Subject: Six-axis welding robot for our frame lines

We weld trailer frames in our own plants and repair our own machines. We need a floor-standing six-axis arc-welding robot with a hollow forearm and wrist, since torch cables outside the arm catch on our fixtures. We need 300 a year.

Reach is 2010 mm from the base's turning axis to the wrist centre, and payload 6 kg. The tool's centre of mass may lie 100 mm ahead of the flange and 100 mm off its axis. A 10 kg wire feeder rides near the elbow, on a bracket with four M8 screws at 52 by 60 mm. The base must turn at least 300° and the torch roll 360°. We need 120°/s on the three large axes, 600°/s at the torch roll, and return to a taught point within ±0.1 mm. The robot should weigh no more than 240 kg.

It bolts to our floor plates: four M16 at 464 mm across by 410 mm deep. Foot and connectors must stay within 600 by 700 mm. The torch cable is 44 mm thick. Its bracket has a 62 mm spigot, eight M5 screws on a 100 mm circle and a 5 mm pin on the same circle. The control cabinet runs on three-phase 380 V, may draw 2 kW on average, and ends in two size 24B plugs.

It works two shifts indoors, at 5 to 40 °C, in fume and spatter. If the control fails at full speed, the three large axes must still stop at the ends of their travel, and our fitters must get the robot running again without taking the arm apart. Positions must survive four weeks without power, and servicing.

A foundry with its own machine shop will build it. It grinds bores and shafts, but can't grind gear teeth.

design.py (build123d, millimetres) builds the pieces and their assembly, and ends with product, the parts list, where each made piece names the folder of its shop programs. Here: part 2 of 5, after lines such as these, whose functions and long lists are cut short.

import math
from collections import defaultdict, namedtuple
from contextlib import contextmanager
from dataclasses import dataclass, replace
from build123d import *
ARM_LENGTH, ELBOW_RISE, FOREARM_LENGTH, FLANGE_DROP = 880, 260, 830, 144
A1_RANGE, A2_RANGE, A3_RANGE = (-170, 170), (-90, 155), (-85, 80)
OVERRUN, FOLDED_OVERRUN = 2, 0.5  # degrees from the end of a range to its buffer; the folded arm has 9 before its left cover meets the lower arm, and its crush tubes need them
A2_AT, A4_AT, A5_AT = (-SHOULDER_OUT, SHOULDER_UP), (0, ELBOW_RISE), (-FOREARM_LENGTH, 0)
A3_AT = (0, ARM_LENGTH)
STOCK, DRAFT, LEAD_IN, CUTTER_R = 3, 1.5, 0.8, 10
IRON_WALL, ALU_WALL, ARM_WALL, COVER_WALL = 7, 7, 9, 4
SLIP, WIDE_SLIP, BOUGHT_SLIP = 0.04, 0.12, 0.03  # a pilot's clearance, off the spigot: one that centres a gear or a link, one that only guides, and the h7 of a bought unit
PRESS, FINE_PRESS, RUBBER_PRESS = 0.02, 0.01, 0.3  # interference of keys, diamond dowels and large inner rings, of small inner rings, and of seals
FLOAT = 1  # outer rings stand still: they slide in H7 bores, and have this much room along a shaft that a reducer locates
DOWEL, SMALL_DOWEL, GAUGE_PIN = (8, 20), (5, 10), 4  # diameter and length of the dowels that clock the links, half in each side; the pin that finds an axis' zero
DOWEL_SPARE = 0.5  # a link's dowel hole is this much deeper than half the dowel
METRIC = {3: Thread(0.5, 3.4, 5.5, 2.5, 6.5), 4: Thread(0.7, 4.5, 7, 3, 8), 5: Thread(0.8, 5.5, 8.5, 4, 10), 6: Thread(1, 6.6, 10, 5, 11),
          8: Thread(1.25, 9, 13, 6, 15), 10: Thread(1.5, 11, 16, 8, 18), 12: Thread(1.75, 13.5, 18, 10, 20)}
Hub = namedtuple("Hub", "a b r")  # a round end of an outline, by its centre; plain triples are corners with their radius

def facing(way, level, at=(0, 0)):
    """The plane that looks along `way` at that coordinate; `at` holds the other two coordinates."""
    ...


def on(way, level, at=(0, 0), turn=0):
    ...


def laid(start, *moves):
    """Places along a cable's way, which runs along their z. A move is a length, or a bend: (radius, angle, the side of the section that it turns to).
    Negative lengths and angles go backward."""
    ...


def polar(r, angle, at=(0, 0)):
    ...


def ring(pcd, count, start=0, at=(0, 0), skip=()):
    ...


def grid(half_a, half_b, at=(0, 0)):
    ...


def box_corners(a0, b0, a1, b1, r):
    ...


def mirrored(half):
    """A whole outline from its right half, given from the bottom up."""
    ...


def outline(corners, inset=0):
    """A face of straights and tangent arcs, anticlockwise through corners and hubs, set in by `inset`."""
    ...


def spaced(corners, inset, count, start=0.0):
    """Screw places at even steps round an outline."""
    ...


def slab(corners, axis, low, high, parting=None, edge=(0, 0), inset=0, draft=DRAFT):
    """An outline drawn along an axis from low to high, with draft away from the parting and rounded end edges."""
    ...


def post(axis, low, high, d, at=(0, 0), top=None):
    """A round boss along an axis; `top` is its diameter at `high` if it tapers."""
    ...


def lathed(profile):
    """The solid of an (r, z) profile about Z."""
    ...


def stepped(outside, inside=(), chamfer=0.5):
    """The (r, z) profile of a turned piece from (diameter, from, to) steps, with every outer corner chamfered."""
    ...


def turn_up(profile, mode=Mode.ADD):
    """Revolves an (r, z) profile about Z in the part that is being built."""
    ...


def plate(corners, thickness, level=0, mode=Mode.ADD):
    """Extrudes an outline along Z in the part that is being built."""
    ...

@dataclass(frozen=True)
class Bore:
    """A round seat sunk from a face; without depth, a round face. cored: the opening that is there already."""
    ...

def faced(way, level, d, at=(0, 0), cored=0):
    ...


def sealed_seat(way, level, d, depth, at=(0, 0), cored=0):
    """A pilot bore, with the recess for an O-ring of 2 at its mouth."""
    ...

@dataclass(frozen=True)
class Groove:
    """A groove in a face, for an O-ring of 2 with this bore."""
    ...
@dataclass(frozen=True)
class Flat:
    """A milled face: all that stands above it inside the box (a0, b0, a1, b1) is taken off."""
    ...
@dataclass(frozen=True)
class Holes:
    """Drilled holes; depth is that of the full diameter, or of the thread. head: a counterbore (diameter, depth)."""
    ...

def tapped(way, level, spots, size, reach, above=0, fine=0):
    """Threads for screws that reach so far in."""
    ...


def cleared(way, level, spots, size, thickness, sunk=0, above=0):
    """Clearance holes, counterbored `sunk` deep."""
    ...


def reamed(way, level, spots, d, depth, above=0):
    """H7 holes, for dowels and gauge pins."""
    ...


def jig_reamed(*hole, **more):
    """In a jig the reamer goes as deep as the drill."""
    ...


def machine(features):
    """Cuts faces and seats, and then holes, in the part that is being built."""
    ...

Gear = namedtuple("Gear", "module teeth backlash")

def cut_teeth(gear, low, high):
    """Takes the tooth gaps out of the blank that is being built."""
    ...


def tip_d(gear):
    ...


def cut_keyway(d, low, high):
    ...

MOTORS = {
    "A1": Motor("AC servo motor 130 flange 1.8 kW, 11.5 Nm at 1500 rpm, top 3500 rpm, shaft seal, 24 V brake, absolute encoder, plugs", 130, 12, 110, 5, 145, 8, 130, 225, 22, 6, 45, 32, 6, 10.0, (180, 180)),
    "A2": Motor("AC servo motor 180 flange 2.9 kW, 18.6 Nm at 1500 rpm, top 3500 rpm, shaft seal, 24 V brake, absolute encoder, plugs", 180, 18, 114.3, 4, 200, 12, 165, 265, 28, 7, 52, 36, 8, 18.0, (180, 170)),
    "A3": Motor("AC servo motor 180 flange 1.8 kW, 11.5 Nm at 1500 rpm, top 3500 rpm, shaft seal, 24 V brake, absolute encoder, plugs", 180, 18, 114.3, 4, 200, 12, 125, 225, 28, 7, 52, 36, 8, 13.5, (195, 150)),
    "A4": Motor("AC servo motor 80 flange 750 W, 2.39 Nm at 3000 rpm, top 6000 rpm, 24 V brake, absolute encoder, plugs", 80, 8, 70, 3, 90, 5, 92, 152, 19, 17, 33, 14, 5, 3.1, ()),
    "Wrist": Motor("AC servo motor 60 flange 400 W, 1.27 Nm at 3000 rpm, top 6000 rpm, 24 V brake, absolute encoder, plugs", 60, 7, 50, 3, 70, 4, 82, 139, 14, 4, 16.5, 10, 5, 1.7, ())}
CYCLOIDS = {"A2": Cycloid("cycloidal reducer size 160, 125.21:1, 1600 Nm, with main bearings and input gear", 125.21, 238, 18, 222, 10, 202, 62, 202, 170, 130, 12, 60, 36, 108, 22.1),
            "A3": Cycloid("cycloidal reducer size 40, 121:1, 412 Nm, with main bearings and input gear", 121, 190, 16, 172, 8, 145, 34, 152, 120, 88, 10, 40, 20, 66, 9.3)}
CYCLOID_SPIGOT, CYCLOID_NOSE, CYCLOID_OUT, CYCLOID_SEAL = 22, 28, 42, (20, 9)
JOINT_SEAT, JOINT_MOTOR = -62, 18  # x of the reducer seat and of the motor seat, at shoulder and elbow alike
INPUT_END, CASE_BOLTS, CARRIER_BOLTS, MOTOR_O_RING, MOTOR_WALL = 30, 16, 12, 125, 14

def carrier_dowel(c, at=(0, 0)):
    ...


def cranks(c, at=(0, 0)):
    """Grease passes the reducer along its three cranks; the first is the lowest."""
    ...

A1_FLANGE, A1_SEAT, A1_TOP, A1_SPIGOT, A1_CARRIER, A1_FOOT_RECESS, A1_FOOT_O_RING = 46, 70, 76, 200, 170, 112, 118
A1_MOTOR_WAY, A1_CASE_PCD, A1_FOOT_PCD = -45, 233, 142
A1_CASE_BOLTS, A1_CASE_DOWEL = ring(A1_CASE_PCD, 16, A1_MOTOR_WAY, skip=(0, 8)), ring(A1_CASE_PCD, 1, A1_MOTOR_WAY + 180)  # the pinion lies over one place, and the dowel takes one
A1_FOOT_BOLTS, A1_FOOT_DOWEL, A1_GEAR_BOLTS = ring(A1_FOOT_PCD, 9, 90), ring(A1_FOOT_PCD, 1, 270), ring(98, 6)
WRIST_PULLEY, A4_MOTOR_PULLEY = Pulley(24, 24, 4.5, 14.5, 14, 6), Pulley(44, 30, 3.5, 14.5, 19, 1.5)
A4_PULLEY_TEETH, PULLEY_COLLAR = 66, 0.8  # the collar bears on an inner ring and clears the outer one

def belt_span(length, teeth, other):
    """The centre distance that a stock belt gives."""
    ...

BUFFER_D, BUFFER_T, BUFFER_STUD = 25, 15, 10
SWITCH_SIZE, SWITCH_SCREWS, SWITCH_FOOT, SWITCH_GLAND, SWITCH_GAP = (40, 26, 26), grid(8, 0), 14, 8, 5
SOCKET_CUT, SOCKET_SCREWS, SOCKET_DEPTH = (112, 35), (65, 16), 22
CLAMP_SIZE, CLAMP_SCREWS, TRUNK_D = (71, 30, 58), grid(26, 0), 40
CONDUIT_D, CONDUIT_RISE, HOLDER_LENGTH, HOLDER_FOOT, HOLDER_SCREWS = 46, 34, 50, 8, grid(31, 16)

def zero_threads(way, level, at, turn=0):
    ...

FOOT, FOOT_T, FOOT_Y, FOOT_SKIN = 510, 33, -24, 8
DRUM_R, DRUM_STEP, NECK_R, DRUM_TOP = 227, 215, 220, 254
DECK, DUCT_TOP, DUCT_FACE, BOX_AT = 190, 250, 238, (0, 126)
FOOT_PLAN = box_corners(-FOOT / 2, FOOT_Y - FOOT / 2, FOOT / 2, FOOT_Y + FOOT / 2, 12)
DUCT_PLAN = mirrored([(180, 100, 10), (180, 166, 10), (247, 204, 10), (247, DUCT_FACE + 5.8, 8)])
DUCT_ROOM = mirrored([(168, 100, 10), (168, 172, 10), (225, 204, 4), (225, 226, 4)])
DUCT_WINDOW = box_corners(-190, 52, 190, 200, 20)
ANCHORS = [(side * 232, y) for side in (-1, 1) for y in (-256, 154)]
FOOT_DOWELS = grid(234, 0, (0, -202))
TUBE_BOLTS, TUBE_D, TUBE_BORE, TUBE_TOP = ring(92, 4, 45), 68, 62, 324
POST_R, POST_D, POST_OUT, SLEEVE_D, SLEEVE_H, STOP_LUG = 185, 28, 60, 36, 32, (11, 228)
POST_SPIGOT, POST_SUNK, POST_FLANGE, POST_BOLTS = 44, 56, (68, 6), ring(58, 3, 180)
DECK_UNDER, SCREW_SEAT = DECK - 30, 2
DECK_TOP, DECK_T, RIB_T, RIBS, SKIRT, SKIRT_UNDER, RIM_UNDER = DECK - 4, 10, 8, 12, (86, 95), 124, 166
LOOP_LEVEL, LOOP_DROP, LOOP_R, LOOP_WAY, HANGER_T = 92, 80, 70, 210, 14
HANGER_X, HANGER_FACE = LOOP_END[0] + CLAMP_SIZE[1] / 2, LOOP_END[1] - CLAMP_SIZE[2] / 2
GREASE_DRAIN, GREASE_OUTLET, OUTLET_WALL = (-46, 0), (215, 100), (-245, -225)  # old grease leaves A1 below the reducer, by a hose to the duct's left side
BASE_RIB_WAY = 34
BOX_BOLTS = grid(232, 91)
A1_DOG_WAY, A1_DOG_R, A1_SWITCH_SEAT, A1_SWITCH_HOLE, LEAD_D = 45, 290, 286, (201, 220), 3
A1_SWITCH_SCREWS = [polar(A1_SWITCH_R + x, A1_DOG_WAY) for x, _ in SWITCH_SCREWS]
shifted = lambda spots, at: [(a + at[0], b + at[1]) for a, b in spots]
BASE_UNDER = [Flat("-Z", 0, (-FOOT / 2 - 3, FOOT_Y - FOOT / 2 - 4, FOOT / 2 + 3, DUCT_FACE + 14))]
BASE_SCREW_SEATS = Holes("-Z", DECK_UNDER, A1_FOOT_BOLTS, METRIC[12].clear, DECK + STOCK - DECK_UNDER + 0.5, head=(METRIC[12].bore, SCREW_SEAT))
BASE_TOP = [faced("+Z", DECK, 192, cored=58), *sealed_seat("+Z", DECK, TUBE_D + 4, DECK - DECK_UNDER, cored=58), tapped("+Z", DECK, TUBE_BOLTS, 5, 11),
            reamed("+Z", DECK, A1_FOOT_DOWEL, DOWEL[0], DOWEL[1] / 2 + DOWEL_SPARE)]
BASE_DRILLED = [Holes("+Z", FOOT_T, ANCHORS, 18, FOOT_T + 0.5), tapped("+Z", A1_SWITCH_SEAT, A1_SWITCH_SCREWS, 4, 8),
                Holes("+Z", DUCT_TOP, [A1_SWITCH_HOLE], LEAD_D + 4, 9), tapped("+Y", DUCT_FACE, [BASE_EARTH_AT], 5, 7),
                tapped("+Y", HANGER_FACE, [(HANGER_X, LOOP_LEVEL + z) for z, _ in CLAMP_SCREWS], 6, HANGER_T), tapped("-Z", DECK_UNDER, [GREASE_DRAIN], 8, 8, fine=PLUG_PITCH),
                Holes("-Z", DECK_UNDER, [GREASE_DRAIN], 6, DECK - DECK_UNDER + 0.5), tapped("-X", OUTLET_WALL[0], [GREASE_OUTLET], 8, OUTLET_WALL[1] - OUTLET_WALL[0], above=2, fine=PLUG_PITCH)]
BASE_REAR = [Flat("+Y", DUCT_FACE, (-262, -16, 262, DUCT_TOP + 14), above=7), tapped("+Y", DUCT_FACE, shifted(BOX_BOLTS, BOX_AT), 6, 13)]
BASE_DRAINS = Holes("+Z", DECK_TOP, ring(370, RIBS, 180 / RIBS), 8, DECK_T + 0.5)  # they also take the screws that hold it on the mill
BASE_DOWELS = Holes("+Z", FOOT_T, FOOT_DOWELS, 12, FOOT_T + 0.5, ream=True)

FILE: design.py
def ribbed_deck():
    """The deck from below, with every corner between its ribs rounded"""
    half = lambda x: x * math.tan(math.pi / RIBS) - RIB_T / 2 / math.cos(math.pi / RIBS)
    near, far = SKIRT[1], NECK_R - 12
    bay = slab([(near, -half(near), 14), (far, -half(far), 7), (far + 4, 0, 150), (far, half(far), 7), (near, half(near), 14)], "Z", SKIRT_UNDER - 1, DECK_TOP - DECK_T, edge=(0, 6))
    hanger = slab(box_corners(HANGER_X - CLAMP_SIZE[1] / 2, HANGER_FACE - HANGER_T, HANGER_X + CLAMP_SIZE[1] / 2, HANGER_FACE, 3), "Z", LOOP_LEVEL - CLAMP_SIZE[0] / 2, DECK_TOP - 1)
    with BuildPart() as deck:
        with BuildSketch(Plane.XZ):
            with BuildLine():
                FilletPolyline((29, DECK_UNDER), (SKIRT[0], DECK_UNDER), (SKIRT[0], SKIRT_UNDER), (SKIRT[1] + 8, SKIRT_UNDER), (NECK_R, RIM_UNDER), radius=4)
                Polyline((NECK_R, RIM_UNDER), (NECK_R, DUCT_TOP), (29, DUCT_TOP), (29, DECK_UNDER))
            make_face()
        revolve(axis=Axis.Z)
        add([Rot(0, 0, 360 * (k + 0.5) / RIBS) * bay for k in range(RIBS)], mode=Mode.SUBTRACT)
        add(hanger)
    return deck.part


def base_room():
    """What the core leaves under the deck, in the duct and under the foot"""
    with BuildPart() as room:
        turn_up([(0, -STOCK), (DRUM_R - 8, -STOCK), (DRUM_R - 10, DECK_TOP), (40, DECK_TOP), (40, DECK + STOCK), (0, DECK + STOCK)])
        add(slab(DUCT_ROOM, "Z", 10, DUCT_TOP - IRON_WALL))
        add(ribbed_deck(), mode=Mode.SUBTRACT)
        add(slab(DUCT_WINDOW, "Y", 222, DUCT_FACE + 7))
        with BuildPart(mode=Mode.PRIVATE) as pockets:
            add(slab(FOOT_PLAN, "Z", -STOCK, FOOT_T - FOOT_SKIN, inset=10))
            add([post("Z", -9, FOOT_T, 2 * DRUM_R + 2), slab(box_corners(-FOOT, 128, FOOT, FOOT, 5), "Z", -9, FOOT_T)], mode=Mode.SUBTRACT)
            add([post("Z", -9, FOOT_T, 56, at) for at in ANCHORS + FOOT_DOWELS], mode=Mode.SUBTRACT)
        add(pockets.part)
    return room.part


def shifted_corners(corners, at=(0, 0)):
    return [(a + at[0], b + at[1], r) for a, b, r in corners]


def base_outside():
    with BuildPart() as base:
        add(slab(FOOT_PLAN, "Z", -STOCK, FOOT_T, parting=-STOCK, edge=(0, 3)))
        add(slab(DUCT_PLAN, "Z", -STOCK, DUCT_TOP, parting=-STOCK, edge=(0, 3), draft=1))
        with BuildSketch(Plane.XZ):
            with BuildLine():
                FilletPolyline((DRUM_R + 16, FOOT_T - 1), (DRUM_R, FOOT_T + 1), (DRUM_R - 3, DRUM_STEP), radius=14)
                Polyline((DRUM_R - 3, DRUM_STEP), (NECK_R, DRUM_STEP + 4), (NECK_R - 1, DRUM_TOP), (0, DRUM_TOP), (0, FOOT_T - 1), (DRUM_R + 16, FOOT_T - 1))
            make_face()
        revolve(axis=Axis.Z)
        add(slab(box_corners(-12, -DRUM_R + 3.5, 12, -NECK_R + 4, 2), "Z", DRUM_STEP - 1, DRUM_TOP - 1, parting=DRUM_STEP - 1))  # zero mark
        turn_up([(0, DECK + STOCK), (92, DECK + STOCK), (98, DECK_TOP), (NECK_R - 16, DECK_TOP), (NECK_R - 10, DECK + 2), (NECK_R - 8, DRUM_TOP), (0, DRUM_TOP)], Mode.SUBTRACT)
        add(slab(box_corners(3 - NECK_R, -STOP_LUG[0] - 0.7, 26 - POST_R, STOP_LUG[0] + 0.7, 4), "Z", DECK_TOP - 1, STOP_LUG[1], parting=DECK_TOP - 1))
        for reach, half, top in ((19, 12, DRUM_STEP - 7), (12, 10, DUCT_TOP - 5)):  # stepped rib between drum and duct
            add(Rot(0, 0, BASE_RIB_WAY) * slab(box_corners(DRUM_R - 13, -half, DRUM_R + reach, half, 6), "Z", FOOT_T - 1, top, parting=FOOT_T - 1, draft=1))
        add(slab([Hub(*at, 8) for at in A1_SWITCH_SCREWS], "Z", DUCT_TOP - 1, A1_SWITCH_SEAT, parting=DUCT_TOP - 1))
        add(slab(box_corners(-76, -FOOT, 70, FOOT_Y - FOOT / 2 + 4, 4), "Z", -STOCK, FOOT_T + 1, parting=FOOT_T + 1), mode=Mode.SUBTRACT)  # relief in the front edge
    return base.part


def base_casting():
    with BuildPart() as base:
        add(base_outside())
        add(base_room(), mode=Mode.SUBTRACT)
    return base.part


def make_base():
    with BuildPart() as base:
        add(base_casting())
        machine([*BASE_UNDER, BASE_SCREW_SEATS, *BASE_TOP, *BASE_REAR, BASE_DRAINS, BASE_DOWELS, *BASE_DRILLED])
    return base.part


# Connector box: its rim is z = 0
BOX_HALF, BOX_DEPTH, BOX_FLANGE, BOX_NOTCH = (242, 101), 72, 12, (221, 81)
BOX_PLAN = mirrored([(BOX_NOTCH[0], -BOX_HALF[1], 10), (BOX_NOTCH[0], -BOX_NOTCH[1], 7), (BOX_HALF[0], -BOX_NOTCH[1], 10),
                     (BOX_HALF[0], BOX_NOTCH[1], 10), (*BOX_NOTCH, 7), (BOX_NOTCH[0], BOX_HALF[1], 10)])
PANEL_HALF, PANEL_T, PANEL_WINDOW = (170, 76), 5, (152, 58)
PANEL_BOLTS = grid(162, 68) + grid(54, 68)
BOX_RIM = [Flat("-Z", 0, (-BOX_HALF[0] - 6, -BOX_HALF[1] - 6, BOX_HALF[0] + 6, BOX_HALF[1] + 6)), cleared("-Z", 0, BOX_BOLTS, 6, BOX_FLANGE)]
BOX_BACK = [Flat("+Z", BOX_DEPTH, (-180, -86, 180, 86)), tapped("+Z", BOX_DEPTH, PANEL_BOLTS, 4, 7.5)]


def box_outside():
    with BuildPart() as box:
        add(slab(BOX_PLAN, "Z", -STOCK, BOX_DEPTH - 2, parting=-STOCK, edge=(0, 4)))
        add(slab(box_corners(-BOX_HALF[0], -BOX_HALF[1], *BOX_HALF, 6), "Z", -STOCK, BOX_FLANGE, parting=-STOCK, inset=-0.5))
        add(slab(box_corners(-PANEL_HALF[0] - 2, -PANEL_HALF[1] - 2, PANEL_HALF[0] + 2, PANEL_HALF[1] + 2, 8), "Z", BOX_DEPTH - 4, BOX_DEPTH + 2, parting=BOX_DEPTH - 4))
    return box.part


def box_room():
    x, y = PANEL_WINDOW
    return slab(BOX_PLAN, "Z", -STOCK, BOX_DEPTH - 7, parting=-STOCK, inset=5, edge=(0, 2)).fuse(slab(box_corners(-x, -y, x, y, 10), "Z", BOX_DEPTH - 9, BOX_DEPTH + 2))


def make_connector_box():
    with BuildPart() as box:
        add(box_outside())
        add(box_room(), mode=Mode.SUBTRACT)
        machine([*BOX_RIM, *BOX_BACK])
    return box.part


def flat_piece(corners, thickness, holes=(), windows=(), features=()):
    """A piece cut from sheet: holes are (diameter, places), windows are outlines."""
    with BuildPart() as piece:
        with BuildSketch():
            add(outline(corners))
            for d, spots in holes:
                with Locations(*spots):
                    Circle(d / 2, mode=Mode.SUBTRACT)
            for window in windows:
                add(outline(window), mode=Mode.SUBTRACT)
        extrude(amount=thickness)
        machine(features)
    return piece.part


def slot(at, d, travel):
    return [Hub(at[0] - travel / 2, at[1], d / 2), Hub(at[0] + travel / 2, at[1], d / 2)]


# Connector plate
SOCKETS_AT, EARTH_AT = grid(0, 28, (76, 0)), (140, 0)
SOCKET_BOLTS = [at for centre in SOCKETS_AT for at in grid(*SOCKET_SCREWS, centre)]
PANEL = dict(corners=box_corners(-PANEL_HALF[0], -PANEL_HALF[1], *PANEL_HALF, 6), thickness=PANEL_T, holes=[(METRIC[4].clear, PANEL_BOLTS)],
             windows=[box_corners(x - SOCKET_CUT[0] / 2, y - SOCKET_CUT[1] / 2, x + SOCKET_CUT[0] / 2, y + SOCKET_CUT[1] / 2, 2) for x, y in SOCKETS_AT],
             features=[tapped("+Z", PANEL_T, SOCKET_BOLTS, 4, PANEL_T), tapped("+Z", PANEL_T, [EARTH_AT], 5, PANEL_T)])


def make_connector_plate():
    return flat_piece(**PANEL)


def folded(points, thickness, radius):
    """The section of a sheet bent square at each inner corner of its middle line."""
    ways = [(Vector(q) - Vector(p)).normalized() for p, q in zip(points, points[1:])]
    sides = []
    for side in (1, -1):
        out = [Vector(-w.Y, w.X) * (side * thickness / 2) for w in ways]
        start, edges = Vector(points[0]) + out[0], []
        for k, corner in enumerate(points[1:-1]):
            before, after, middle_r = ways[k], ways[k + 1], radius + thickness / 2
            centre = Vector(corner) + (after - before) * middle_r
            a, b = Vector(corner) - before * middle_r + out[k], Vector(corner) + after * middle_r + out[k + 1]
            edges += [Edge.make_line(start, a), Edge.make_three_point_arc(a, centre + (before - after).normalized() * (a - centre).length, b)]
            start = b
        sides.append([*edges, Edge.make_line(start, Vector(points[-1]) + out[-1])])
    return Face(Wire([*sides[0], *sides[1], Edge.make_line(sides[0][0] @ 0, sides[1][0] @ 0), Edge.make_line(sides[0][-1] @ 1, sides[1][-1] @ 1)]))


def turned_piece(profile, features=()):
    with BuildPart() as piece:
        turn_up(profile)
        machine(features)
    return piece.part


# A1 drive
TUBE_FLANGE = 5  # it pilots the reducer
TUBE_PROFILE = stepped([(TUBE_D + 4 - SLIP, -6, 0), (A1_FOOT_RECESS - SLIP, 0, TUBE_FLANGE), (TUBE_D, TUBE_FLANGE, TUBE_TOP - DECK)], [(TUBE_BORE, -6, TUBE_TOP - DECK)], 1)
TUBE_HOLES = [cleared("+Z", TUBE_FLANGE, TUBE_BOLTS, 5, TUBE_FLANGE), Holes("+Z", TUBE_FLANGE, [GREASE_DRAIN], 6, TUBE_FLANGE + 0.5)]
BUSH_PROFILE = stepped([(TUBE_BORE + 0.1, -12, 0), (TUBE_D, 0, 6)], [(TUBE_BORE - 8, -12, 6)], 1.5)  # it keeps the trunks off the tube's rim
POST_PROFILE = stepped([(POST_FLANGE[0], -POST_SUNK - POST_FLANGE[1], -POST_SUNK), (POST_SPIGOT - SLIP, -POST_SUNK, 6), (POST_D, 6, POST_OUT)], chamfer=1)
POST_HOLES, POST_PULLER = cleared("-Z", -POST_SUNK - POST_FLANGE[1], POST_BOLTS, 5, POST_FLANGE[1]), tapped("-Z", -POST_SUNK - POST_FLANGE[1], [(0, 0)], 10, 15)
# The flanks of these gears and of A6's are left as hobbed, with backlash for what the quench moves them
CENTRE_GEAR, A1_PINION, GEAR_FACE = Gear(2, 92, 0.12), Gear(2, 28, 0.1), (1, 16)
A1_OFFSET = CENTRE_GEAR.module * (CENTRE_GEAR.teeth + A1_PINION.teeth) / 2
CENTRE_BEARING = 21
CENTRE_GEAR_PROFILE = stepped([(84 - SLIP, -3, 0), (112, 0, GEAR_FACE[0]), (tip_d(CENTRE_GEAR), *GEAR_FACE), (86, GEAR_FACE[1], CENTRE_BEARING),
                               (80 + PRESS, CENTRE_BEARING, CENTRE_BEARING + 9.5)], [(72, -3, CENTRE_BEARING + 9.5)])
CENTRE_GEAR_HOLES = [cleared("+Z", GEAR_FACE[1], A1_GEAR_BOLTS, 5, GEAR_FACE[1], sunk=5)]
A1_MOTOR_SEAT, PINION_TEETH, PINION_FLOOR = 322, (38, 54.5), 46  # the pinion is drawn in its motor's coordinates
A1_PINION_PROFILE = stepped([(36, MOTORS["A1"].shoulder, PINION_TEETH[0]), (tip_d(A1_PINION), *PINION_TEETH)],
                            [(22, MOTORS["A1"].shoulder, PINION_FLOOR), (33, PINION_FLOOR, PINION_TEETH[1])])


def make_cable_tube():
    return turned_piece(TUBE_PROFILE, TUBE_HOLES)


def make_tube_bush():
    return turned_piece(BUSH_PROFILE)


def make_stop_post():
    return turned_piece(POST_PROFILE, [POST_HOLES, POST_PULLER])


def make_centre_gear():
    with BuildPart() as gear:
        turn_up(CENTRE_GEAR_PROFILE)
        cut_teeth(CENTRE_GEAR, *GEAR_FACE)
        machine(CENTRE_GEAR_HOLES)
    return gear.part


def make_a1_pinion():
    with BuildPart() as pinion:
        turn_up(A1_PINION_PROFILE)
        cut_teeth(A1_PINION, *PINION_TEETH)
        cut_keyway(22, MOTORS["A1"].shoulder, PINION_FLOOR)
    return pinion.part


# ================================================================ Stops of A2 and A3: a block on the lower arm meets a buffer block; each stands on two dowels
STOP_SIZE, STOP_AT, STOP_SUNK = (80, 50, 28), (3, 0), 11
STOP_SCREWS = grid(14, 0, STOP_AT)
STOP_DOWELS, STOP_DOWEL, STOP_DOWEL_IN = grid(0, 15, STOP_AT), (12, 30), 12
STOP_DOWEL_ZONE = 0.02  # both dowels are round, as they take the blow; a block's two holes are reamed in one clamping, within this zone
STOP_SWITCH_AT = (26, 13)  # the block below the elbow carries A3's switch
block_screws = lambda spots: cleared("+Z", STOP_SIZE[2], spots, 10, STOP_SIZE[2], sunk=STOP_SUNK)
block_dowels = lambda spots: reamed("-Z", 0, spots, STOP_DOWEL[0], STOP_DOWEL_IN + 0.5)
STOP_FEATURES = [block_screws(STOP_SCREWS), block_dowels(STOP_DOWELS), tapped("+Z", STOP_SIZE[2], shifted(SWITCH_SCREWS, STOP_SWITCH_AT), 4, 7)]
STOP_PLAN = box_corners(-STOP_SIZE[0] / 2, -STOP_SIZE[1] / 2, STOP_SIZE[0] / 2, STOP_SIZE[1] / 2, 4)
# Each buffer stands on a soft aluminium tube. A pair bears the drive's peak, and folds in a run-on: A2's at about 35 kN over 25 mm, and A3's at 15 kN
# over 17. The block is then renewed with its tubes. Each tube is (wall, length outside the block)
CRUSH_TUBES, CRUSH_D, CRUSH_HEAD, CRUSH_SUNK = {"A2": (2, 48), "A3": (1.2, 32)}, 20, 8, 4
BUFFER_HALF, BUFFER_SCREWS, BUFFER_DOWELS, BUFFER_PAD = (24, 26), grid(0, 14, (11, 0)), grid(0, 14, (-8, 0)), 62
BUFFER_PLAN, BUFFERS_AT = box_corners(-BUFFER_HALF[0], -BUFFER_HALF[1], *BUFFER_HALF, 2), grid(13, 0, (0, STOP_SIZE[2] / 2))
BUFFER_FEATURES = [block_screws(BUFFER_SCREWS), block_dowels(BUFFER_DOWELS), *(Bore("-X", -BUFFER_HALF[0], CRUSH_D + 0.1, CRUSH_SUNK, at) for at in BUFFERS_AT)]
ARM_IN, ARM_OUT = -92, -158
A2_BLOCK_AT, A3_BLOCK_AT = (50, 177), (-8, ARM_LENGTH - 190)
ARM_BLOCKS = [on("+X", ARM_IN, A2_BLOCK_AT), on("+X", ARM_IN, A3_BLOCK_AT, -90)]


def stop_place(axis, swing, face, side, r):
    """A buffer block that meets the lower arm's block at y = face, r from the axis, when the arm has swung so far."""
    reach = BUFFER_HALF[0] + CRUSH_TUBES[axis][1] + BUFFER_T
    return Rot(swing, 0, 0) * on("-X", JOINT_SEAT, (face + side * reach, r), 90 + 90 * side)


A2_STOPS = [Pos(0, *A2_AT) * stop_place("A2", end - side * OVERRUN, A2_BLOCK_AT[0] + side * STOP_SIZE[0] / 2, side, A2_BLOCK_AT[1]) for end, side in zip(A2_RANGE, (1, -1))]
A3_STOPS = [stop_place("A3", end + side * over, A3_BLOCK_AT[0] + side * STOP_SIZE[1] / 2, side, -175) for end, side, over in zip(A3_RANGE, (-1, 1), (FOLDED_OVERRUN, OVERRUN))]
seen_from_side = lambda places, spots: [tuple((place * Pos(at)).position)[1:] for place in places for at in spots]
stop_dowel_holes = lambda way, level, places, spots: jig_reamed(way, level, seen_from_side(places, spots), STOP_DOWEL[0], STOP_DOWEL[1] - STOP_DOWEL_IN + 0.5)
stop_pad = lambda place, low, high, d=56, at=STOP_AT: post("X", low, high, d, seen_from_side([place], [at])[0])


def make_stop_block():
    with BuildPart() as block:
        plate(STOP_PLAN, STOP_SIZE[2])
        machine(STOP_FEATURES)
    return block.part


def make_buffer_block():
    with BuildPart() as block:
        plate(BUFFER_PLAN, STOP_SIZE[2])
        machine(BUFFER_FEATURES)
    return block.part


def crush_tube(axis):
    """Its profile, with z = 0 at the block's face; then the buffer's thread in its head, and its hollow."""
    wall, out = CRUSH_TUBES[axis]
    hollow = Bore("-Z", -CRUSH_SUNK, CRUSH_D - 2 * wall, CRUSH_SUNK + out - CRUSH_HEAD)
    return stepped([(CRUSH_D, -CRUSH_SUNK, out)], chamfer=0.3), [tapped("+Z", out, [(0, 0)], 6, CRUSH_HEAD), hollow]


def make_a2_crush_tube():
    return turned_piece(*crush_tube("A2"))


def make_a3_crush_tube():
    return turned_piece(*crush_tube("A3"))


# ================================================================ Turret (floor coordinates)
TURRET_SEAT, TURRET_FLOOR, RING_R, DOME_TOP, TUBE_BOSS = DECK + A1_SEAT, 269, 132, 297, 314
CHEEK_R, BOWL_TOP, PYLON_X = 125, 600, (JOINT_SEAT, -49)
TURRET_SIDE, TURRET_BACK, TURRET_CORNER = 232, 242, 170
# The wall's front at each height: its y; the x and radius of its right corner; the y and radius of the turn into the right side
BOWL = {TURRET_SEAT: (-262, 75, 195, -112, 295), 320: (-269, 72, 188, -114, 300), 400: (-296, 62, 155, -124, 350),
        500: (-333, 50, 110, -137, 400), BOWL_TOP: (-371, 40, 70, -150, 460)}
RIM = [(-420, 555, 2), (-305, 555, 120), (-190, 482, 400), (-52, 378, 10), (70, 381, 20), (140, 392, 10), (175, 428, 10), (300, 428, 2), (300, 700, 2), (-420, 700, 2)]
LEFT_RIM = [(-420, 316, 2), (-60, 316, 30), (10, 380, 30), (60, 380, 2), (60, 710, 2), (-420, 710, 2)]
LUG_WAY, LUG_R, TURRET_WALL = -135, 275, 8
REAR_BLOCK = (56, 234, 268, 30, 440)  # a pad on the rim: its way, inner and outer radius, half width and top
# The pylon runs on over the gear chamber as a beam, and a second web closes it to a box under the A2 hub
LEDGE, WEB_X, WEB_WINDOW, WEB_WINDOWS = 372, (-15, -4), 44, [(-140, 365), (-162, 470), (-245, 390)]
PYLON = [(-430, 250, 2), (118, 250, 2), (118, DOME_TOP + 6, 10), (62, LEDGE, 10), (-40, LEDGE, 20), (-44, 616, 10), (-150, 640, 2), (-430, 640, 2)]
WEB = [(-430, 230, 12), (-52, 230, 12), (-52, 350, 40), (-122, 440, 40), (-122, 612, 14), (-430, 612, 12)]
BULKHEAD_Y, SHELF, STOP_PAD_T = -201, (536, 554), 30
PYLON_DOG = box_corners(-60, 556, -30, 612, 8)  # A2's switch sees its upper edge
A1_MOTOR_AT = polar(A1_OFFSET, A1_MOTOR_WAY)
A1_MOTOR_BOLTS = ring(MOTORS["A1"].pcd, 4, A1_MOTOR_WAY + 45, A1_MOTOR_AT)
A1_INLET, POST_AT, POST_SEAT = polar(80, 60), (POST_R, 0), TURRET_SEAT + POST_SUNK
# Above the tube the trunk arches to the rear, and swings down to a clamp on the turret's floor
ARCH_FOOT, ARCH_R, ARCH_WAY, ARCH_RUN, SWING_R, SWING_TILT = 345, 80, 110, 16, 97, 37
TRUNK_ARCH = laid(Pos(0, 0, ARCH_FOOT), (ARCH_R, 90, ARCH_WAY), ARCH_RUN, (SWING_R, 180, ARCH_WAY + 90 - SWING_TILT), CLAMP_SIZE[1])
*TURRET_CLAMP_AT, TURRET_CLAMP_SEAT = (TRUNK_ARCH[-1] * Pos(0, 0, -CLAMP_SIZE[1] / 2)).position - Vector(0, 0, CLAMP_SIZE[2] / 2)
EYE_AT, EYE_SEAT = (-22, A2_AT[0] - 15), A2_AT[1] + CHEEK_R + 3  # an M12 eye bolt here is the third lifting point, with the bracket's two
HUB_BAND, ZERO_PAD = (2, -38), (28, 264, 288)  # the step round the A2 hub; the pad over the base's zero mark
TURRET_ZERO = ("-Y", BOWL[TURRET_SEAT][0] - 4, (0, 280))
SIDE_PADS, PAD_FACE, PAD_TOP, PAD_HOLES = (-52, 74), 240, 377, (294, 360)
CONDUIT_X = ARM_OUT - CONDUIT_RISE
SOCKET_BLOCK, SOCKET_SEAT, SOCKET_BLOCK_SCREWS = (62, 96, 42), -18, grid(15, 0, (0, 28))
TURRET_CONDUIT_AT, TURRET_CONDUIT_TOP = (CONDUIT_X, -100), 362
point_on = lambda place, at: tuple((place * Pos(at)).position)[:2]
TURRET_CLAMP, TURRET_SOCKET = on("+Z", TURRET_CLAMP_SEAT, TURRET_CLAMP_AT, ARCH_WAY - 90), on("+Z", TURRET_CONDUIT_TOP, TURRET_CONDUIT_AT, -90)
TURRET_CLAMP_BOLTS = [point_on(TURRET_CLAMP, at) for at in CLAMP_SCREWS]
TURRET_CONDUIT_BOLTS = [point_on(TURRET_SOCKET, (x, y - SOCKET_SEAT)) for x, y in SOCKET_BLOCK_SCREWS]
# Lifting bracket: drawn upright in XY, with its feet bent toward +z
BRACKET_T, BRACKET_R, BRACKET_LEG, BRACKET_FOOT, BRACKET_SEAT = 6, 6, (52, 126), 46, 398
BRACKET = Pos(74, 109, BRACKET_SEAT) * Rot(0, 0, -22) * on("+Y", 0)
BRACKET_BOLTS = [(side * x, 31) for side in (-1, 1) for x in (70, 108)]
BRACKET_SPOTS = [point_on(BRACKET, (x, 0, z)) for x, z in BRACKET_BOLTS]
BRACKET_EYES, BRACKET_EYE = grid(136, 0, (0, 186)), 36
BRACKET_SHAPE = mirrored([(BRACKET_LEG[0], 150, 26), (BRACKET_LEG[0], BRACKET_T + BRACKET_R, 0), (BRACKET_LEG[1], BRACKET_T + BRACKET_R, 0),
                          (BRACKET_LEG[1], 30, 30), (168, 130, 60), (168, 218, 26)])

def joint_hub_features(c, at):
    """Seats and threads that turret and elbow have alike, for a cycloidal reducer on the left and its motor on the right.
    The motor's pilot is cut from the left too, in line with the reducer's; the right side gives it its lead-in."""
    m = MOTORS["A2"]
    left = [faced("-X", JOINT_SEAT, c.flange + 18, at, cored=c.spigot - 2 * STOCK), *sealed_seat("-X", JOINT_SEAT, c.spigot, CYCLOID_SPIGOT + 2, at, c.spigot - 2 * STOCK),
            Bore("-X", JOINT_MOTOR - MOTOR_WALL, m.pilot, MOTOR_WALL + STOCK + 0.5, at, 108, fit=True), tapped("-X", JOINT_SEAT, ring(c.pcd, CASE_BOLTS, 0, at), c.bolt, 1.8 * c.bolt)]
    right = [Flat("+X", JOINT_MOTOR, (at[0] - 93, at[1] - 93, at[0] + 93, at[1] + 93)), Bore("+X", JOINT_MOTOR, m.pilot, 1, at, 108, fit=True),
             Groove("+X", JOINT_MOTOR, MOTOR_O_RING, at), tapped("+X", JOINT_MOTOR, ring(m.pcd, 4, 45, at), m.bolt, 17)]
    return left, right


def joint_hub(r, at):
    """The barrel of such a joint as cast, with its motor pad."""
    y, z = at
    return [on("+X", 0, at) * lathed([(0, JOINT_SEAT - STOCK), (r, JOINT_SEAT - STOCK), (r, JOINT_MOTOR - 8), (r - 2, JOINT_MOTOR - 4), (r - 6, JOINT_MOTOR - 2), (0, JOINT_MOTOR - 2)]),
            slab(box_corners(y - 90, z - 90, y + 90, z + 90, 26), "X", JOINT_MOTOR - 10, JOINT_MOTOR + STOCK)]


def joint_hub_room(c, at):
    r, tail, step, end = c.spigot / 2 - STOCK, c.carrier / 2 + 5, JOINT_SEAT + CYCLOID_SPIGOT + 4, JOINT_MOTOR - MOTOR_WALL
    return on("+X", 0, at) * lathed([(0, JOINT_SEAT - 9), (r, JOINT_SEAT - 9), (r, step), (tail, step + 4), (tail, end - 3), (tail - 3, end), (54, end), (54, JOINT_MOTOR + 9), (0, JOINT_MOTOR + 9)])


GREASE_X, GREASE_OFF = -6, 20
TURRET_PORTS = [("+Y", A2_AT[0] + CHEEK_R + 3, (GREASE_X, A2_AT[1] - GREASE_OFF)), ("+Z", A2_AT[1] + CHEEK_R + 3, (GREASE_X, A2_AT[0] + GREASE_OFF))]
grease_ways = lambda ports, depth: [f for way, level, at in ports for f in (tapped(way, level, [at], 8, 8), Holes(way, level, [at], 6, depth))]
port_bosses = lambda ports: [on(way, level, at) * post("Z", 0, -32, 20) for way, level, at in ports]
TURRET_LEFT_SIDE, TURRET_RIGHT_SIDE = joint_hub_features(CYCLOIDS["A2"], A2_AT)
TURRET_PADS = [*(Flat("+X", PAD_FACE, (y - 20, TURRET_SEAT - 10, y + 20, 387), above=STOCK + 2) for y in SIDE_PADS),
               tapped("+X", PAD_FACE, [(y, z) for y in SIDE_PADS for z in PAD_HOLES], 8, 8)]
BEARING_SEAT = DECK + A1_TOP + CENTRE_BEARING
TURRET_UNDER = [faced("-Z", TURRET_SEAT, 276, cored=A1_SPIGOT - 2 * STOCK), *sealed_seat("-Z", TURRET_SEAT, A1_SPIGOT, 7, cored=A1_SPIGOT - 2 * STOCK),
                Bore("-Z", BEARING_SEAT, 100, 10 + FLOAT, cored=66, fit=True), Bore("-Z", BEARING_SEAT + 10 + FLOAT, 90, 1, cored=66),
                Bore("-Z", BEARING_SEAT + 11 + FLOAT, TUBE_D + 4, 9, cored=66),
                tapped("-Z", TURRET_SEAT, A1_CASE_BOLTS, 10, 21), reamed("-Z", TURRET_SEAT, A1_CASE_DOWEL, DOWEL[0], DOWEL[1] / 2 + DOWEL_SPARE)]
TURRET_TOP = [faced("+Z", A1_MOTOR_SEAT, 134, A1_MOTOR_AT), *(faced("+Z", A1_MOTOR_SEAT, 30, at) for at in A1_MOTOR_BOLTS),
              *sealed_seat("+Z", A1_MOTOR_SEAT, MOTORS["A1"].pilot, 7, A1_MOTOR_AT),
              Bore("+Z", A1_MOTOR_SEAT - 7, 66, A1_MOTOR_SEAT - 7 - (TURRET_SEAT + 4), A1_MOTOR_AT), Bore("+Z", TUBE_BOSS, 85, 8, cored=66, fit=True),
              tapped("+Z", A1_MOTOR_SEAT, A1_MOTOR_BOLTS, 8, 13), faced("+Z", POST_SEAT, POST_FLANGE[0] + 4, POST_AT, cored=POST_SPIGOT - 2 * STOCK),
              Bore("+Z", POST_SEAT, POST_SPIGOT, POST_SUNK + 0.5, POST_AT, POST_SPIGOT - 2 * STOCK, True)]
TURRET_DRAINS = Holes("+Z", TURRET_FLOOR, [(-160, 80), (0, 205), (160, 58), (-120, -185), (50, -228)], 8, 9.5)  # they also take the screws that hold it on the mill
TURRET_STOP_HOLES = [tapped("-X", JOINT_SEAT, seen_from_side(A2_STOPS, BUFFER_SCREWS), 10, STOP_PAD_T + 1), stop_dowel_holes("-X", JOINT_SEAT, A2_STOPS, BUFFER_DOWELS)]
# For cable ties, and for holding it on the mill: through the pylon, and through both walls of the box
PYLON_HOLES = [Holes("-X", JOINT_SEAT, [(-58, 410), (-58, 504), (-58, 544), (-78, 574), (-104, 590), WEB_WINDOWS[1]], 8, PYLON_X[1] - JOINT_SEAT + 0.5),
               Holes("-X", JOINT_SEAT, [(-144, 545), (-180, 515), (-218, 515)], 8, WEB_X[1] - JOINT_SEAT + 0.5)]
TURRET_DRILLED = [tapped("+Z", DOME_TOP, [A1_INLET], 8, 11), tapped("+Z", EYE_SEAT, [EYE_AT], 12, 21), tapped("+Z", TURRET_CLAMP_SEAT, TURRET_CLAMP_BOLTS, 6, 12),
                  tapped("+Z", BRACKET_SEAT, BRACKET_SPOTS, 10, 14), tapped("+Z", TURRET_CONDUIT_TOP, TURRET_CONDUIT_BOLTS, 6, 12),
                  tapped("+Z", POST_SEAT, shifted(POST_BOLTS, POST_AT), 5, 10), zero_threads(*TURRET_ZERO), *grease_ways(TURRET_PORTS, 46)]


def turret_section(z, inset):
    """The wall's outline at one height; its sides and back lean in by the draft."""
    front, corner, corner_r, flank, flank_r = BOWL[z]
    lean = (z - TURRET_SEAT) * math.tan(math.radians(1))
    side, back = TURRET_SIDE - lean, TURRET_BACK - lean
    corners = [(-side, -135, 170), (-112, front, 70), (corner, front, corner_r), (side, flank, flank_r), (side, back, TURRET_CORNER), (-side, back, TURRET_CORNER)]
    return (Plane.XY.offset(z + (inset > 0) * (z == BOWL_TOP)) * outline(corners, inset)).outer_wire()


def turret_bowl(inset=0):
    return Solid.make_loft([turret_section(z, inset) for z in BOWL])


def turret_casting():
    with BuildPart(mode=Mode.PRIVATE) as box:
        add(slab(WEB, "X", PYLON_X[0] + 1, WEB_X[1]))
        add(slab(WEB, "X", PYLON_X[1], WEB_X[0], inset=TURRET_WALL), mode=Mode.SUBTRACT)
        add([post("X", WEB_X[0] - 1, WEB_X[1] + 1, WEB_WINDOW, at) for at in WEB_WINDOWS], mode=Mode.SUBTRACT)
        add(slab(PYLON, "X", *PYLON_X))
    pylon = box.part
    # Bulkhead and shelf brace the hub sideways; a rib and a thicker floor tie them to the gear chamber
    buttress = slab([(WEB_X[0] + 1, 250, 2), (140, 250, 2), (140, 478, 2), (12, 552, 2), (WEB_X[0] + 1, 552, 2)], "Y", BULKHEAD_Y - 5, BULKHEAD_Y + 5)
    bulkhead = slab(box_corners(PYLON_X[0] + 2, BULKHEAD_Y - 4, 260, BULKHEAD_Y + 4, 2), "Z", 250, 560)
    shelf = slab([(WEB_X[0] + 1, -400, 2), (90, -400, 2), (90, -310, 2), (20, BULKHEAD_Y, 2), (WEB_X[0] + 1, BULKHEAD_Y, 2)], "Z", *SHELF)
    rib = slab([(BULKHEAD_Y, 250, 2), (-150, 250, 2), (-150, 310, 2), (-176, 312, 10), (BULKHEAD_Y, 370, 2)], "X", A1_MOTOR_AT[0] - 6, A1_MOTOR_AT[0] + 6)
    floor = post("Z", 0, TURRET_FLOOR, 900).fuse(slab(box_corners(PYLON_X[0] + 3, BULKHEAD_Y, 260, -60, 2), "Z", 250, TURRET_FLOOR + 6))
    way, near, far, half, top = REAR_BLOCK
    with BuildPart() as turret:
        add(turret_bowl())
        add(turret_bowl(TURRET_WALL).cut(pylon, buttress, bulkhead, shelf, rib, floor), mode=Mode.SUBTRACT)
        add(slab(RIM, "X", -300, 300).cut(pylon, buttress, shelf, slab(box_corners(-440, 540, -300, 640, 2), "X", PYLON_X[0], JOINT_MOTOR - 3)), mode=Mode.SUBTRACT)
        add(slab(LEFT_RIM, "X", -310, PYLON_X[0]), mode=Mode.SUBTRACT)
        add(Rot(0, 0, LUG_WAY) * slab(box_corners(250, -30, LUG_R, 30, 6), "Z", TURRET_SEAT + 1, 304, parting=TURRET_SEAT + 1))
        add(Rot(0, 0, A1_DOG_WAY) * slab([(259, TURRET_SEAT + 1, 2), (A1_DOG_R, TURRET_SEAT + 1, 8), (A1_DOG_R, 330, 60), (A1_DOG_R + 8, 412, 12), (256, 424, 2)], "Y", -7, 7))  # A1's switch sees it
        add(Rot(0, 0, way) * slab(box_corners(near, -half, far, half, 4), "Z", top - 50, top))
        add([*joint_hub(CHEEK_R, A2_AT), slab(PYLON_DOG, "X", JOINT_SEAT, JOINT_SEAT + 6)])
        add([post("X", JOINT_SEAT - STOCK, HUB_BAND[1], 2 * (CHEEK_R + HUB_BAND[0]), A2_AT), post("Z", EYE_SEAT - 12, EYE_SEAT, 30, EYE_AT), *port_bosses(TURRET_PORTS)])
        add(slab(box_corners(-ZERO_PAD[0], ZERO_PAD[1], ZERO_PAD[0], ZERO_PAD[2], 1.5), "Y", TURRET_ZERO[1], TURRET_ZERO[1] + 11))
        add([stop_pad(stop, PYLON_X[0] + 1, PYLON_X[0] + STOP_PAD_T, BUFFER_PAD, (0, 0)) for stop in A2_STOPS])
        turn_up([(0, TURRET_SEAT - STOCK), (RING_R, TURRET_SEAT - STOCK), (RING_R, TURRET_FLOOR), (RING_R - 3, DOME_TOP - 6), (RING_R - 9, DOME_TOP),  # gear chamber
                 (60, DOME_TOP), (57, TUBE_BOSS), (0, TUBE_BOSS)])
        add([post("Z", TURRET_SEAT + 1, A1_MOTOR_SEAT - 16, 84, A1_MOTOR_AT, top=124), post("Z", A1_MOTOR_SEAT - 16, A1_MOTOR_SEAT + STOCK, 124, A1_MOTOR_AT),
             *(slab([Hub(*at, 12), Hub(*polar(38, A1_MOTOR_WAY + 45 + 90 * k, A1_MOTOR_AT), 11)], "Z", TURRET_SEAT + 1, A1_MOTOR_SEAT + STOCK) for k, at in enumerate(A1_MOTOR_BOLTS))])
        add([post("Z", TURRET_SEAT + 1, POST_SEAT + STOCK, POST_FLANGE[0] + 2, POST_AT),  # the stop's boss, tied to the gear chamber and the wall
             slab(box_corners(RING_R - 12, -12, TURRET_SIDE - 6, 12, 2), "Z", TURRET_SEAT + 1, DOME_TOP - 4), slab(box_corners(POST_R, -16, TURRET_SIDE - 6, 16, 2), "Z", TURRET_SEAT + 1, POST_SEAT - 2)])
        add(post("Z", TURRET_SEAT, POST_SEAT + STOCK, POST_SPIGOT - 2 * STOCK, POST_AT), mode=Mode.SUBTRACT)
        add([slab([Hub(*a, 13), Hub(*b, 13)], "Z", BRACKET_SEAT - 28, BRACKET_SEAT) for a, b in (BRACKET_SPOTS[:2], BRACKET_SPOTS[2:])])
        add([slab([Hub(*a, 6), Hub(*b, 6)], "Z", TURRET_SEAT + 1, BRACKET_SEAT - 1) for a, b in (BRACKET_SPOTS[:2], BRACKET_SPOTS[2:])])
        add([post("Z", TURRET_SEAT + 1, TURRET_CONDUIT_TOP, 23, at, top=19) for at in TURRET_CONDUIT_BOLTS])
        add(slab([Hub(*at, 9) for at in TURRET_CLAMP_BOLTS], "Z", TURRET_SEAT + 1, TURRET_CLAMP_SEAT))
        add([slab(box_corners(TURRET_SIDE - 19, y - 14, PAD_FACE + STOCK + 1, y + 14, 5), "Z", TURRET_SEAT, PAD_TOP, parting=TURRET_SEAT, draft=1) for y in SIDE_PADS])
        turn_up([(0, TURRET_SEAT - 9), (97, TURRET_SEAT - 9), (97, 284), (94, BEARING_SEAT), (33, BEARING_SEAT), (33, TUBE_BOSS + 1), (0, TUBE_BOSS + 1)], Mode.SUBTRACT)
        add([joint_hub_room(CYCLOIDS["A2"], A2_AT), post("Z", TUBE_BOSS, LEDGE + 1, 102)], mode=Mode.SUBTRACT)  # and room for the tools of the tube's seal
    return turret.part


def make_turret():
    with BuildPart() as turret:
        add(turret_casting())
        machine([*TURRET_UNDER, *TURRET_TOP, *TURRET_LEFT_SIDE, *TURRET_RIGHT_SIDE, *TURRET_PADS, *TURRET_DRILLED, TURRET_DRAINS, *TURRET_STOP_HOLES, *PYLON_HOLES])
    return turret.part


def bracket_web():
    """The bracket's flat part above its two bends."""
    with BuildSketch(mode=Mode.PRIVATE) as web:
        Polygon(*[c[:2] for c in BRACKET_SHAPE], align=None)
        for x, y, r in BRACKET_SHAPE:
            if r:
                fillet(web.vertices().sort_by_distance((x, y))[0], r)
        with Locations(*BRACKET_EYES):
            Circle(BRACKET_EYE / 2, mode=Mode.SUBTRACT)
    return web.sketch


def make_lifting_bracket():
    middle = BRACKET_T / 2
    bend = folded([(BRACKET_T + BRACKET_R + 1, middle), (middle, middle), (middle, BRACKET_FOOT)], BRACKET_T, BRACKET_R)
    with BuildPart() as bracket:
        extrude(bracket_web(), BRACKET_T, dir=(0, 0, 1))
        for x in (BRACKET_LEG[0], -BRACKET_LEG[1]):
            extrude(facing("+X", x) * bend, BRACKET_LEG[1] - BRACKET_LEG[0], dir=(1, 0, 0))
        add([post("Y", 0, BRACKET_T, METRIC[10].clear, at) for at in BRACKET_BOLTS], mode=Mode.SUBTRACT)
    return bracket.part


# The conduit's end is bonded into it against a shoulder; the leads pass on through its floor
SOCKET_PLAN, SOCKET_FLOOR = box_corners(-SOCKET_BLOCK[0] / 2, -SOCKET_BLOCK[1] / 2, SOCKET_BLOCK[0] / 2, SOCKET_BLOCK[1] / 2, 8), 6
SOCKET_FEATURES = [Bore("+Z", SOCKET_BLOCK[2], 36, SOCKET_BLOCK[2] + 0.5, (0, SOCKET_SEAT)), Bore("+Z", SOCKET_BLOCK[2], CONDUIT_D + 0.5, SOCKET_BLOCK[2] - SOCKET_FLOOR, (0, SOCKET_SEAT), fit=True),
                   cleared("+Z", SOCKET_BLOCK[2], SOCKET_BLOCK_SCREWS, 6, SOCKET_BLOCK[2], sunk=SOCKET_BLOCK[2] - 13)]


def make_conduit_socket():
    with BuildPart() as socket:
        plate(SOCKET_PLAN, SOCKET_BLOCK[2])
        machine(SOCKET_FEATURES)
    return socket.part


# ================================================================ Lower arm (its own z runs from A2 to A3)
ARM_MIDDLE, ARM_SEAT, ARM_POCKET, ARM_POCKET_D = (ARM_IN + ARM_OUT) / 2, JOINT_SEAT - CYCLOID_OUT, -124, 168
ARM_SHAPE = [Hub(0, 0, 126), (90, 270, 900), (90, 640, 1200), Hub(*A3_AT, 110), (-64, 610, 900), (-68, 300, 800)]
ARM_ROOM = [(-103, 72, 8), (108, 72, 8), (82, 272, 600), (82, 640, 600), (94, 812, 8), (-90, 812, 8), (-56, 610, 700), (-60, 302, 600)]
ARM_RECESSES, RECESS_D = [(24, 330), (24, 580)], 78  # their walls tie the beam's two sides together
CORE_HOLES, CORE_D, CAP_D, CAP_T = [(-20, 160), (10, 745)], 44, 50, 3  # in the outer face, and capped
ARM_FLAT, ARM_SCREWS, ARM_SPARE = box_corners(-69, 350, -40, 421, 4), [(75, 438), (75, 452)], (75, 344)  # a flat on the front edge; screws and a spare thread at the rear one
HUB_COVER_D, HUB_COVER_T, HUB_COVER_BOLTS = 194, 3, ring(182, 6)
SADDLE_AT, SADDLE_BOLTS = (10, 400), grid(45, 36)
ARM_SWITCHES = [on("+X", ARM_IN, (62, 221)), ARM_BLOCKS[1] * on("+Z", STOP_SIZE[2], STOP_SWITCH_AT, 180)]
ARM_LEAD_HOLES, ARM_ZERO_AT, ARM_ZERO_TURN = [(6, 230), (56, 616)], (20, 249), -15
ARM_ZERO = on("+X", ARM_IN, ARM_ZERO_AT, ARM_ZERO_TURN)
ARM_HUBS = [(CYCLOIDS["A2"], (0, 0)), (CYCLOIDS["A3"], A3_AT)]
# Fresh grease goes in here, under the hub cover, and drives the old through the reducer to the plugs on the motor's side
ARM_PORTS = [("-X", ARM_POCKET, cranks(c, at)[0]) for c, at in ARM_HUBS]
ARM_INNER = [f for c, at in ARM_HUBS for f in (faced("+X", ARM_IN, 206, at), Bore("+X", ARM_IN, c.carrier, ARM_IN - ARM_SEAT, at, fit=True),
                                               jig_reamed("+X", ARM_SEAT, carrier_dowel(c, at), DOWEL[0], DOWEL[1] / 2 + DOWEL_SPARE),
                                               cleared("+X", ARM_SEAT, ring(c.out_pcd, CARRIER_BOLTS, 90, at), c.out_bolt, ARM_SEAT - ARM_POCKET + STOCK))]
ARM_INNER += [tapped("+X", ARM_IN, seen_from_side(ARM_BLOCKS, STOP_SCREWS), 10, 18), tapped("+X", ARM_IN, seen_from_side(ARM_SWITCHES[:1], SWITCH_SCREWS), 4, ARM_WALL + 1),
              stop_dowel_holes("+X", ARM_IN, ARM_BLOCKS, STOP_DOWELS), tapped("+X", ARM_IN, [*ARM_SCREWS, ARM_SPARE], 5, ARM_WALL + 1), zero_threads("+X", ARM_IN, ARM_ZERO_AT, ARM_ZERO_TURN)]
ARM_LEAD_WAYS = Holes("+X", ARM_IN, ARM_LEAD_HOLES, LEAD_D + 4, ARM_IN - ARM_OUT + 0.5)
ARM_OUTER = [f for _, at in ARM_HUBS for f in (faced("-X", ARM_OUT, 206, at, cored=ARM_POCKET_D - 4), faced("-X", ARM_POCKET, ARM_POCKET_D - 10, at),
                                               tapped("-X", ARM_OUT, shifted(HUB_COVER_BOLTS, at), 5, 9))]
ARM_OUTER += [tapped("-X", ARM_OUT, shifted(SADDLE_BOLTS, SADDLE_AT), 6, 12), tapped("-X", ARM_OUT, shifted(HOLDER_SCREWS, SADDLE_AT), 4, ARM_WALL + 1),
              *(Bore("-X", ARM_OUT, CAP_D, CAP_T, at, CORE_D) for at in CORE_HOLES), *grease_ways(ARM_PORTS, ARM_SEAT - ARM_POCKET + 0.5)]


def arm_recess(at):
    return post("X", ARM_IN, ARM_OUT + ARM_WALL, RECESS_D, at, top=RECESS_D - 6)


def arm_outside():
    with BuildPart() as arm:
        add(slab(ARM_SHAPE, "X", ARM_OUT, ARM_IN, parting=ARM_MIDDLE, edge=(10, 8), draft=2))
        add(slab(ARM_FLAT, "X", ARM_MIDDLE, ARM_IN, parting=ARM_MIDDLE, draft=2))
        add([arm_recess(at) for at in ARM_RECESSES], mode=Mode.SUBTRACT)
        for _, at in ARM_HUBS:
            add([post("X", ARM_IN - 1, ARM_IN + 2, 200, at, top=197), post("X", ARM_OUT + 1, ARM_OUT - 2, 198, at, top=195)])
            add(on("-X", 0, at) * lathed([(0, -ARM_POCKET + 2), (ARM_POCKET_D / 2 - 4, -ARM_POCKET + 2), (ARM_POCKET_D / 2 - 1, -ARM_POCKET + 5),
                                          (ARM_POCKET_D / 2, -ARM_OUT + 2), (0, -ARM_OUT + 2)]), mode=Mode.SUBTRACT)
    return arm.part


def arm_room():
    """The hollow of the beam"""
    with BuildPart() as room:
        add(slab(ARM_ROOM, "X", ARM_OUT + ARM_WALL, ARM_IN - ARM_WALL, edge=(5, 5)))
        add([post("X", ARM_OUT, ARM_IN, HUB_COVER_D + 2, at) for _, at in ARM_HUBS], mode=Mode.SUBTRACT)
        add([post("X", ARM_IN, ARM_OUT, RECESS_D + 2 * ALU_WALL, at, top=RECESS_D + 2 * ALU_WALL - 7) for at in ARM_RECESSES], mode=Mode.SUBTRACT)
        add([stop_pad(block, ARM_IN - 28, ARM_IN) for block in ARM_BLOCKS], mode=Mode.SUBTRACT)
        add([post("X", ARM_OUT, ARM_OUT + 20, 18, at) for at in shifted(SADDLE_BOLTS, SADDLE_AT)], mode=Mode.SUBTRACT)
        add([post("X", ARM_OUT - 1, ARM_OUT + ARM_WALL + 1, CORE_D, at) for at in CORE_HOLES])
    return room.part


def make_lower_arm():
    with BuildPart() as arm:
        add(arm_outside())
        add(arm_room(), mode=Mode.SUBTRACT)
        machine([*ARM_INNER, *ARM_OUTER, ARM_LEAD_WAYS])
    return arm.part


def round_cover(d, thickness, bolts, size):
    with BuildPart() as cover:
        with BuildSketch():
            Circle(d / 2)
            with Locations(*bolts):
                Circle(METRIC[size].clear / 2, mode=Mode.SUBTRACT)
        extrude(amount=thickness)
    return cover.part


def make_hub_cover():
    return round_cover(HUB_COVER_D, HUB_COVER_T, HUB_COVER_BOLTS, 5)


# The saddle covers the holder that grips the conduit on the lower arm's outer face; the notches at its ends stand clear of the conduit
SADDLE_SIZE, SADDLE_NOTCH, SADDLE_SUNK = (116, 136, 66), CONDUIT_D / 2 + 3, 13
SADDLE_PLAN = box_corners(-SADDLE_SIZE[0] / 2, -SADDLE_SIZE[1] / 2, SADDLE_SIZE[0] / 2, SADDLE_SIZE[1] / 2, 26)
SADDLE_FEATURES = [Flat("-Z", 0, (-62, -72, 62, 72), above=3), cleared("+Z", SADDLE_SIZE[2], SADDLE_BOLTS, 6, SADDLE_SIZE[2], sunk=SADDLE_SUNK)]


def saddle_outside():
    return slab(SADDLE_PLAN, "Z", -2, SADDLE_SIZE[2], parting=-2, edge=(0, 20))


def saddle_room():
    _, length, height = SADDLE_SIZE
    with BuildPart() as room:
        add(slab(SADDLE_PLAN, "Z", -2, height - 5, parting=-2, inset=5, edge=(0, 15)))
        add([slab([Hub(x, y, 8), Hub(1.5 * x, y, 8)], "Z", -2, height) for x, y in SADDLE_BOLTS], mode=Mode.SUBTRACT)
        add(slab([(-SADDLE_NOTCH - 1.7, -2, 0.5), (SADDLE_NOTCH + 1.7, -2, 0.5), Hub(0, CONDUIT_RISE, SADDLE_NOTCH)], "Y", -length / 2 - 1, length / 2 + 1))
    return room.part


def make_saddle():
    with BuildPart() as saddle:
        add(saddle_outside())
        add(saddle_room(), mode=Mode.SUBTRACT)
        machine(SADDLE_FEATURES)
    return saddle.part


# ================================================================ Elbow (origin on A3; A4 runs along -y, ELBOW_RISE above)
ELBOW_HUB_R, BARREL_FRONT, BARREL_R = 120, -343, (106, 111)
A4_SEAT, CASE_FRONT, CASE_FLOOR, CASE_RIM, CASE_COVER = -313, -179, -171, -122, 25
A4_BELT, A4_BELT_W, A4_BELT_Y, A4_BEARING_Y = 595, 10, -143.25, -157
A4_MOTOR_AT = (round(belt_span(A4_BELT, A4_PULLEY_TEETH, A4_MOTOR_PULLEY.teeth), 2), ELBOW_RISE)
CASE_SHAPE = [Hub(*A4_AT, 116), Hub(*A4_MOTOR_AT, 96)]
CASE_BOLTS_AT = spaced(CASE_SHAPE, 7, 10, 0.5)
A4_PLATE_HALF, A4_PLATE_T, A4_PLATE_BOLTS = (44, 62), 6, grid(26, 53)
GUARD_BOLTS = grid(0, 22, (58, 0)) + grid(16, 0, (-2, -76))
COLUMN_LEFT = -60
COLUMN = [(-84, -94, -30, 12, 24), (0, -161, -20, 14, 30), (60, -209, -30, 15, 34), (120, -257, -92, 24, 40),  # z; y from, to; right side; its corners
          (160, -289, -136, 50, 50), (200, -320, -150, 80, 70), (240, -330, -160, 86, 70)]
COLUMN_PORT_AT, PORT_D, PORT_FACE, PORT_COVER_T = (-137, 62), 84, 46, 3
PORT_BOLTS = ring(70, 3, 90)
JUNCTION_SHAPE = [(-306, 136, 70), (-128, 136, 14), (-128, 332, 30), (-306, 332, 50)]
JUNCTION_FACE, JUNCTION_FLOOR, JUNCTION_COVER_T = -216, -120, 10
JUNCTION_BOLTS = spaced(JUNCTION_SHAPE, 7, 5, 0.7)
ELBOW_CONDUIT_AT, ELBOW_BLOCK_AT = (CONDUIT_X, -158), (-236, 226)
ELBOW_CONDUIT_BOLTS = [(ELBOW_CONDUIT_AT[0] + x, ELBOW_CONDUIT_AT[1] - y + SOCKET_SEAT) for x, y in SOCKET_BLOCK_SCREWS]
ENTRY_AT, ENTRY_WINDOW = (-152, 222), box_corners(-19, -38, 19, 38, 8)  # the window passes every plug
FEEDER_SEAT, FEEDER_BOLTS = -26, grid(26, 30, (162, 60))  # four bosses on the rear lug, for the bracket of a wire feeder of 10 kg
A4_ZERO_Y = (BARREL_FRONT + 5, BARREL_FRONT - 10)  # at A4's zero a forked gauge drops into a hole in the barrel and one in the forearm
ELBOW_LUGS = [[(60, -20, 10), (218, 26, 10), (218, 102, 14), (60, 102, 10)], [(-44, -100, 4), (8, -162, 6), (48, -142, 6), (70, -80, 4)]]
FOLDING_PAD = box_corners(-216, 66, -143, 144, 8)  # under the buffer block that the folded arm meets
ELBOW_DOG = [Hub(4, -ELBOW_HUB_R, 9), Hub(4, A3_BLOCK_AT[1] - ARM_LENGTH - STOP_SWITCH_AT[0] + SWITCH_SIZE[0] / 2 + SWITCH_GAP + 9, 9)]  # A3's switch sees its tip
ELBOW_PORTS = [("+Z", ELBOW_HUB_R + 3, (GREASE_X, GREASE_OFF)), ("+Y", ELBOW_HUB_R + 3, (GREASE_X, -GREASE_OFF))]
ELBOW_LEFT, ELBOW_RIGHT = joint_hub_features(CYCLOIDS["A3"], (0, 0))
ELBOW_LEFT[0] = faced("-X", JOINT_SEAT, 2 * ELBOW_HUB_R + 4, cored=CYCLOIDS["A3"].spigot - 2 * STOCK)
ELBOW_RIGHT[0] = replace(ELBOW_RIGHT[0], above=12)
ELBOW_LEFT += [Flat("-X", JUNCTION_FACE, (-314, 124, -120, 340)), tapped("-X", JUNCTION_FACE, JUNCTION_BOLTS, 5, 10)]
ELBOW_RIGHT += [faced("+X", PORT_FACE, PORT_D + 4, COLUMN_PORT_AT, cored=52), tapped("+X", PORT_FACE, shifted(PORT_BOLTS, COLUMN_PORT_AT), 4, 7)]
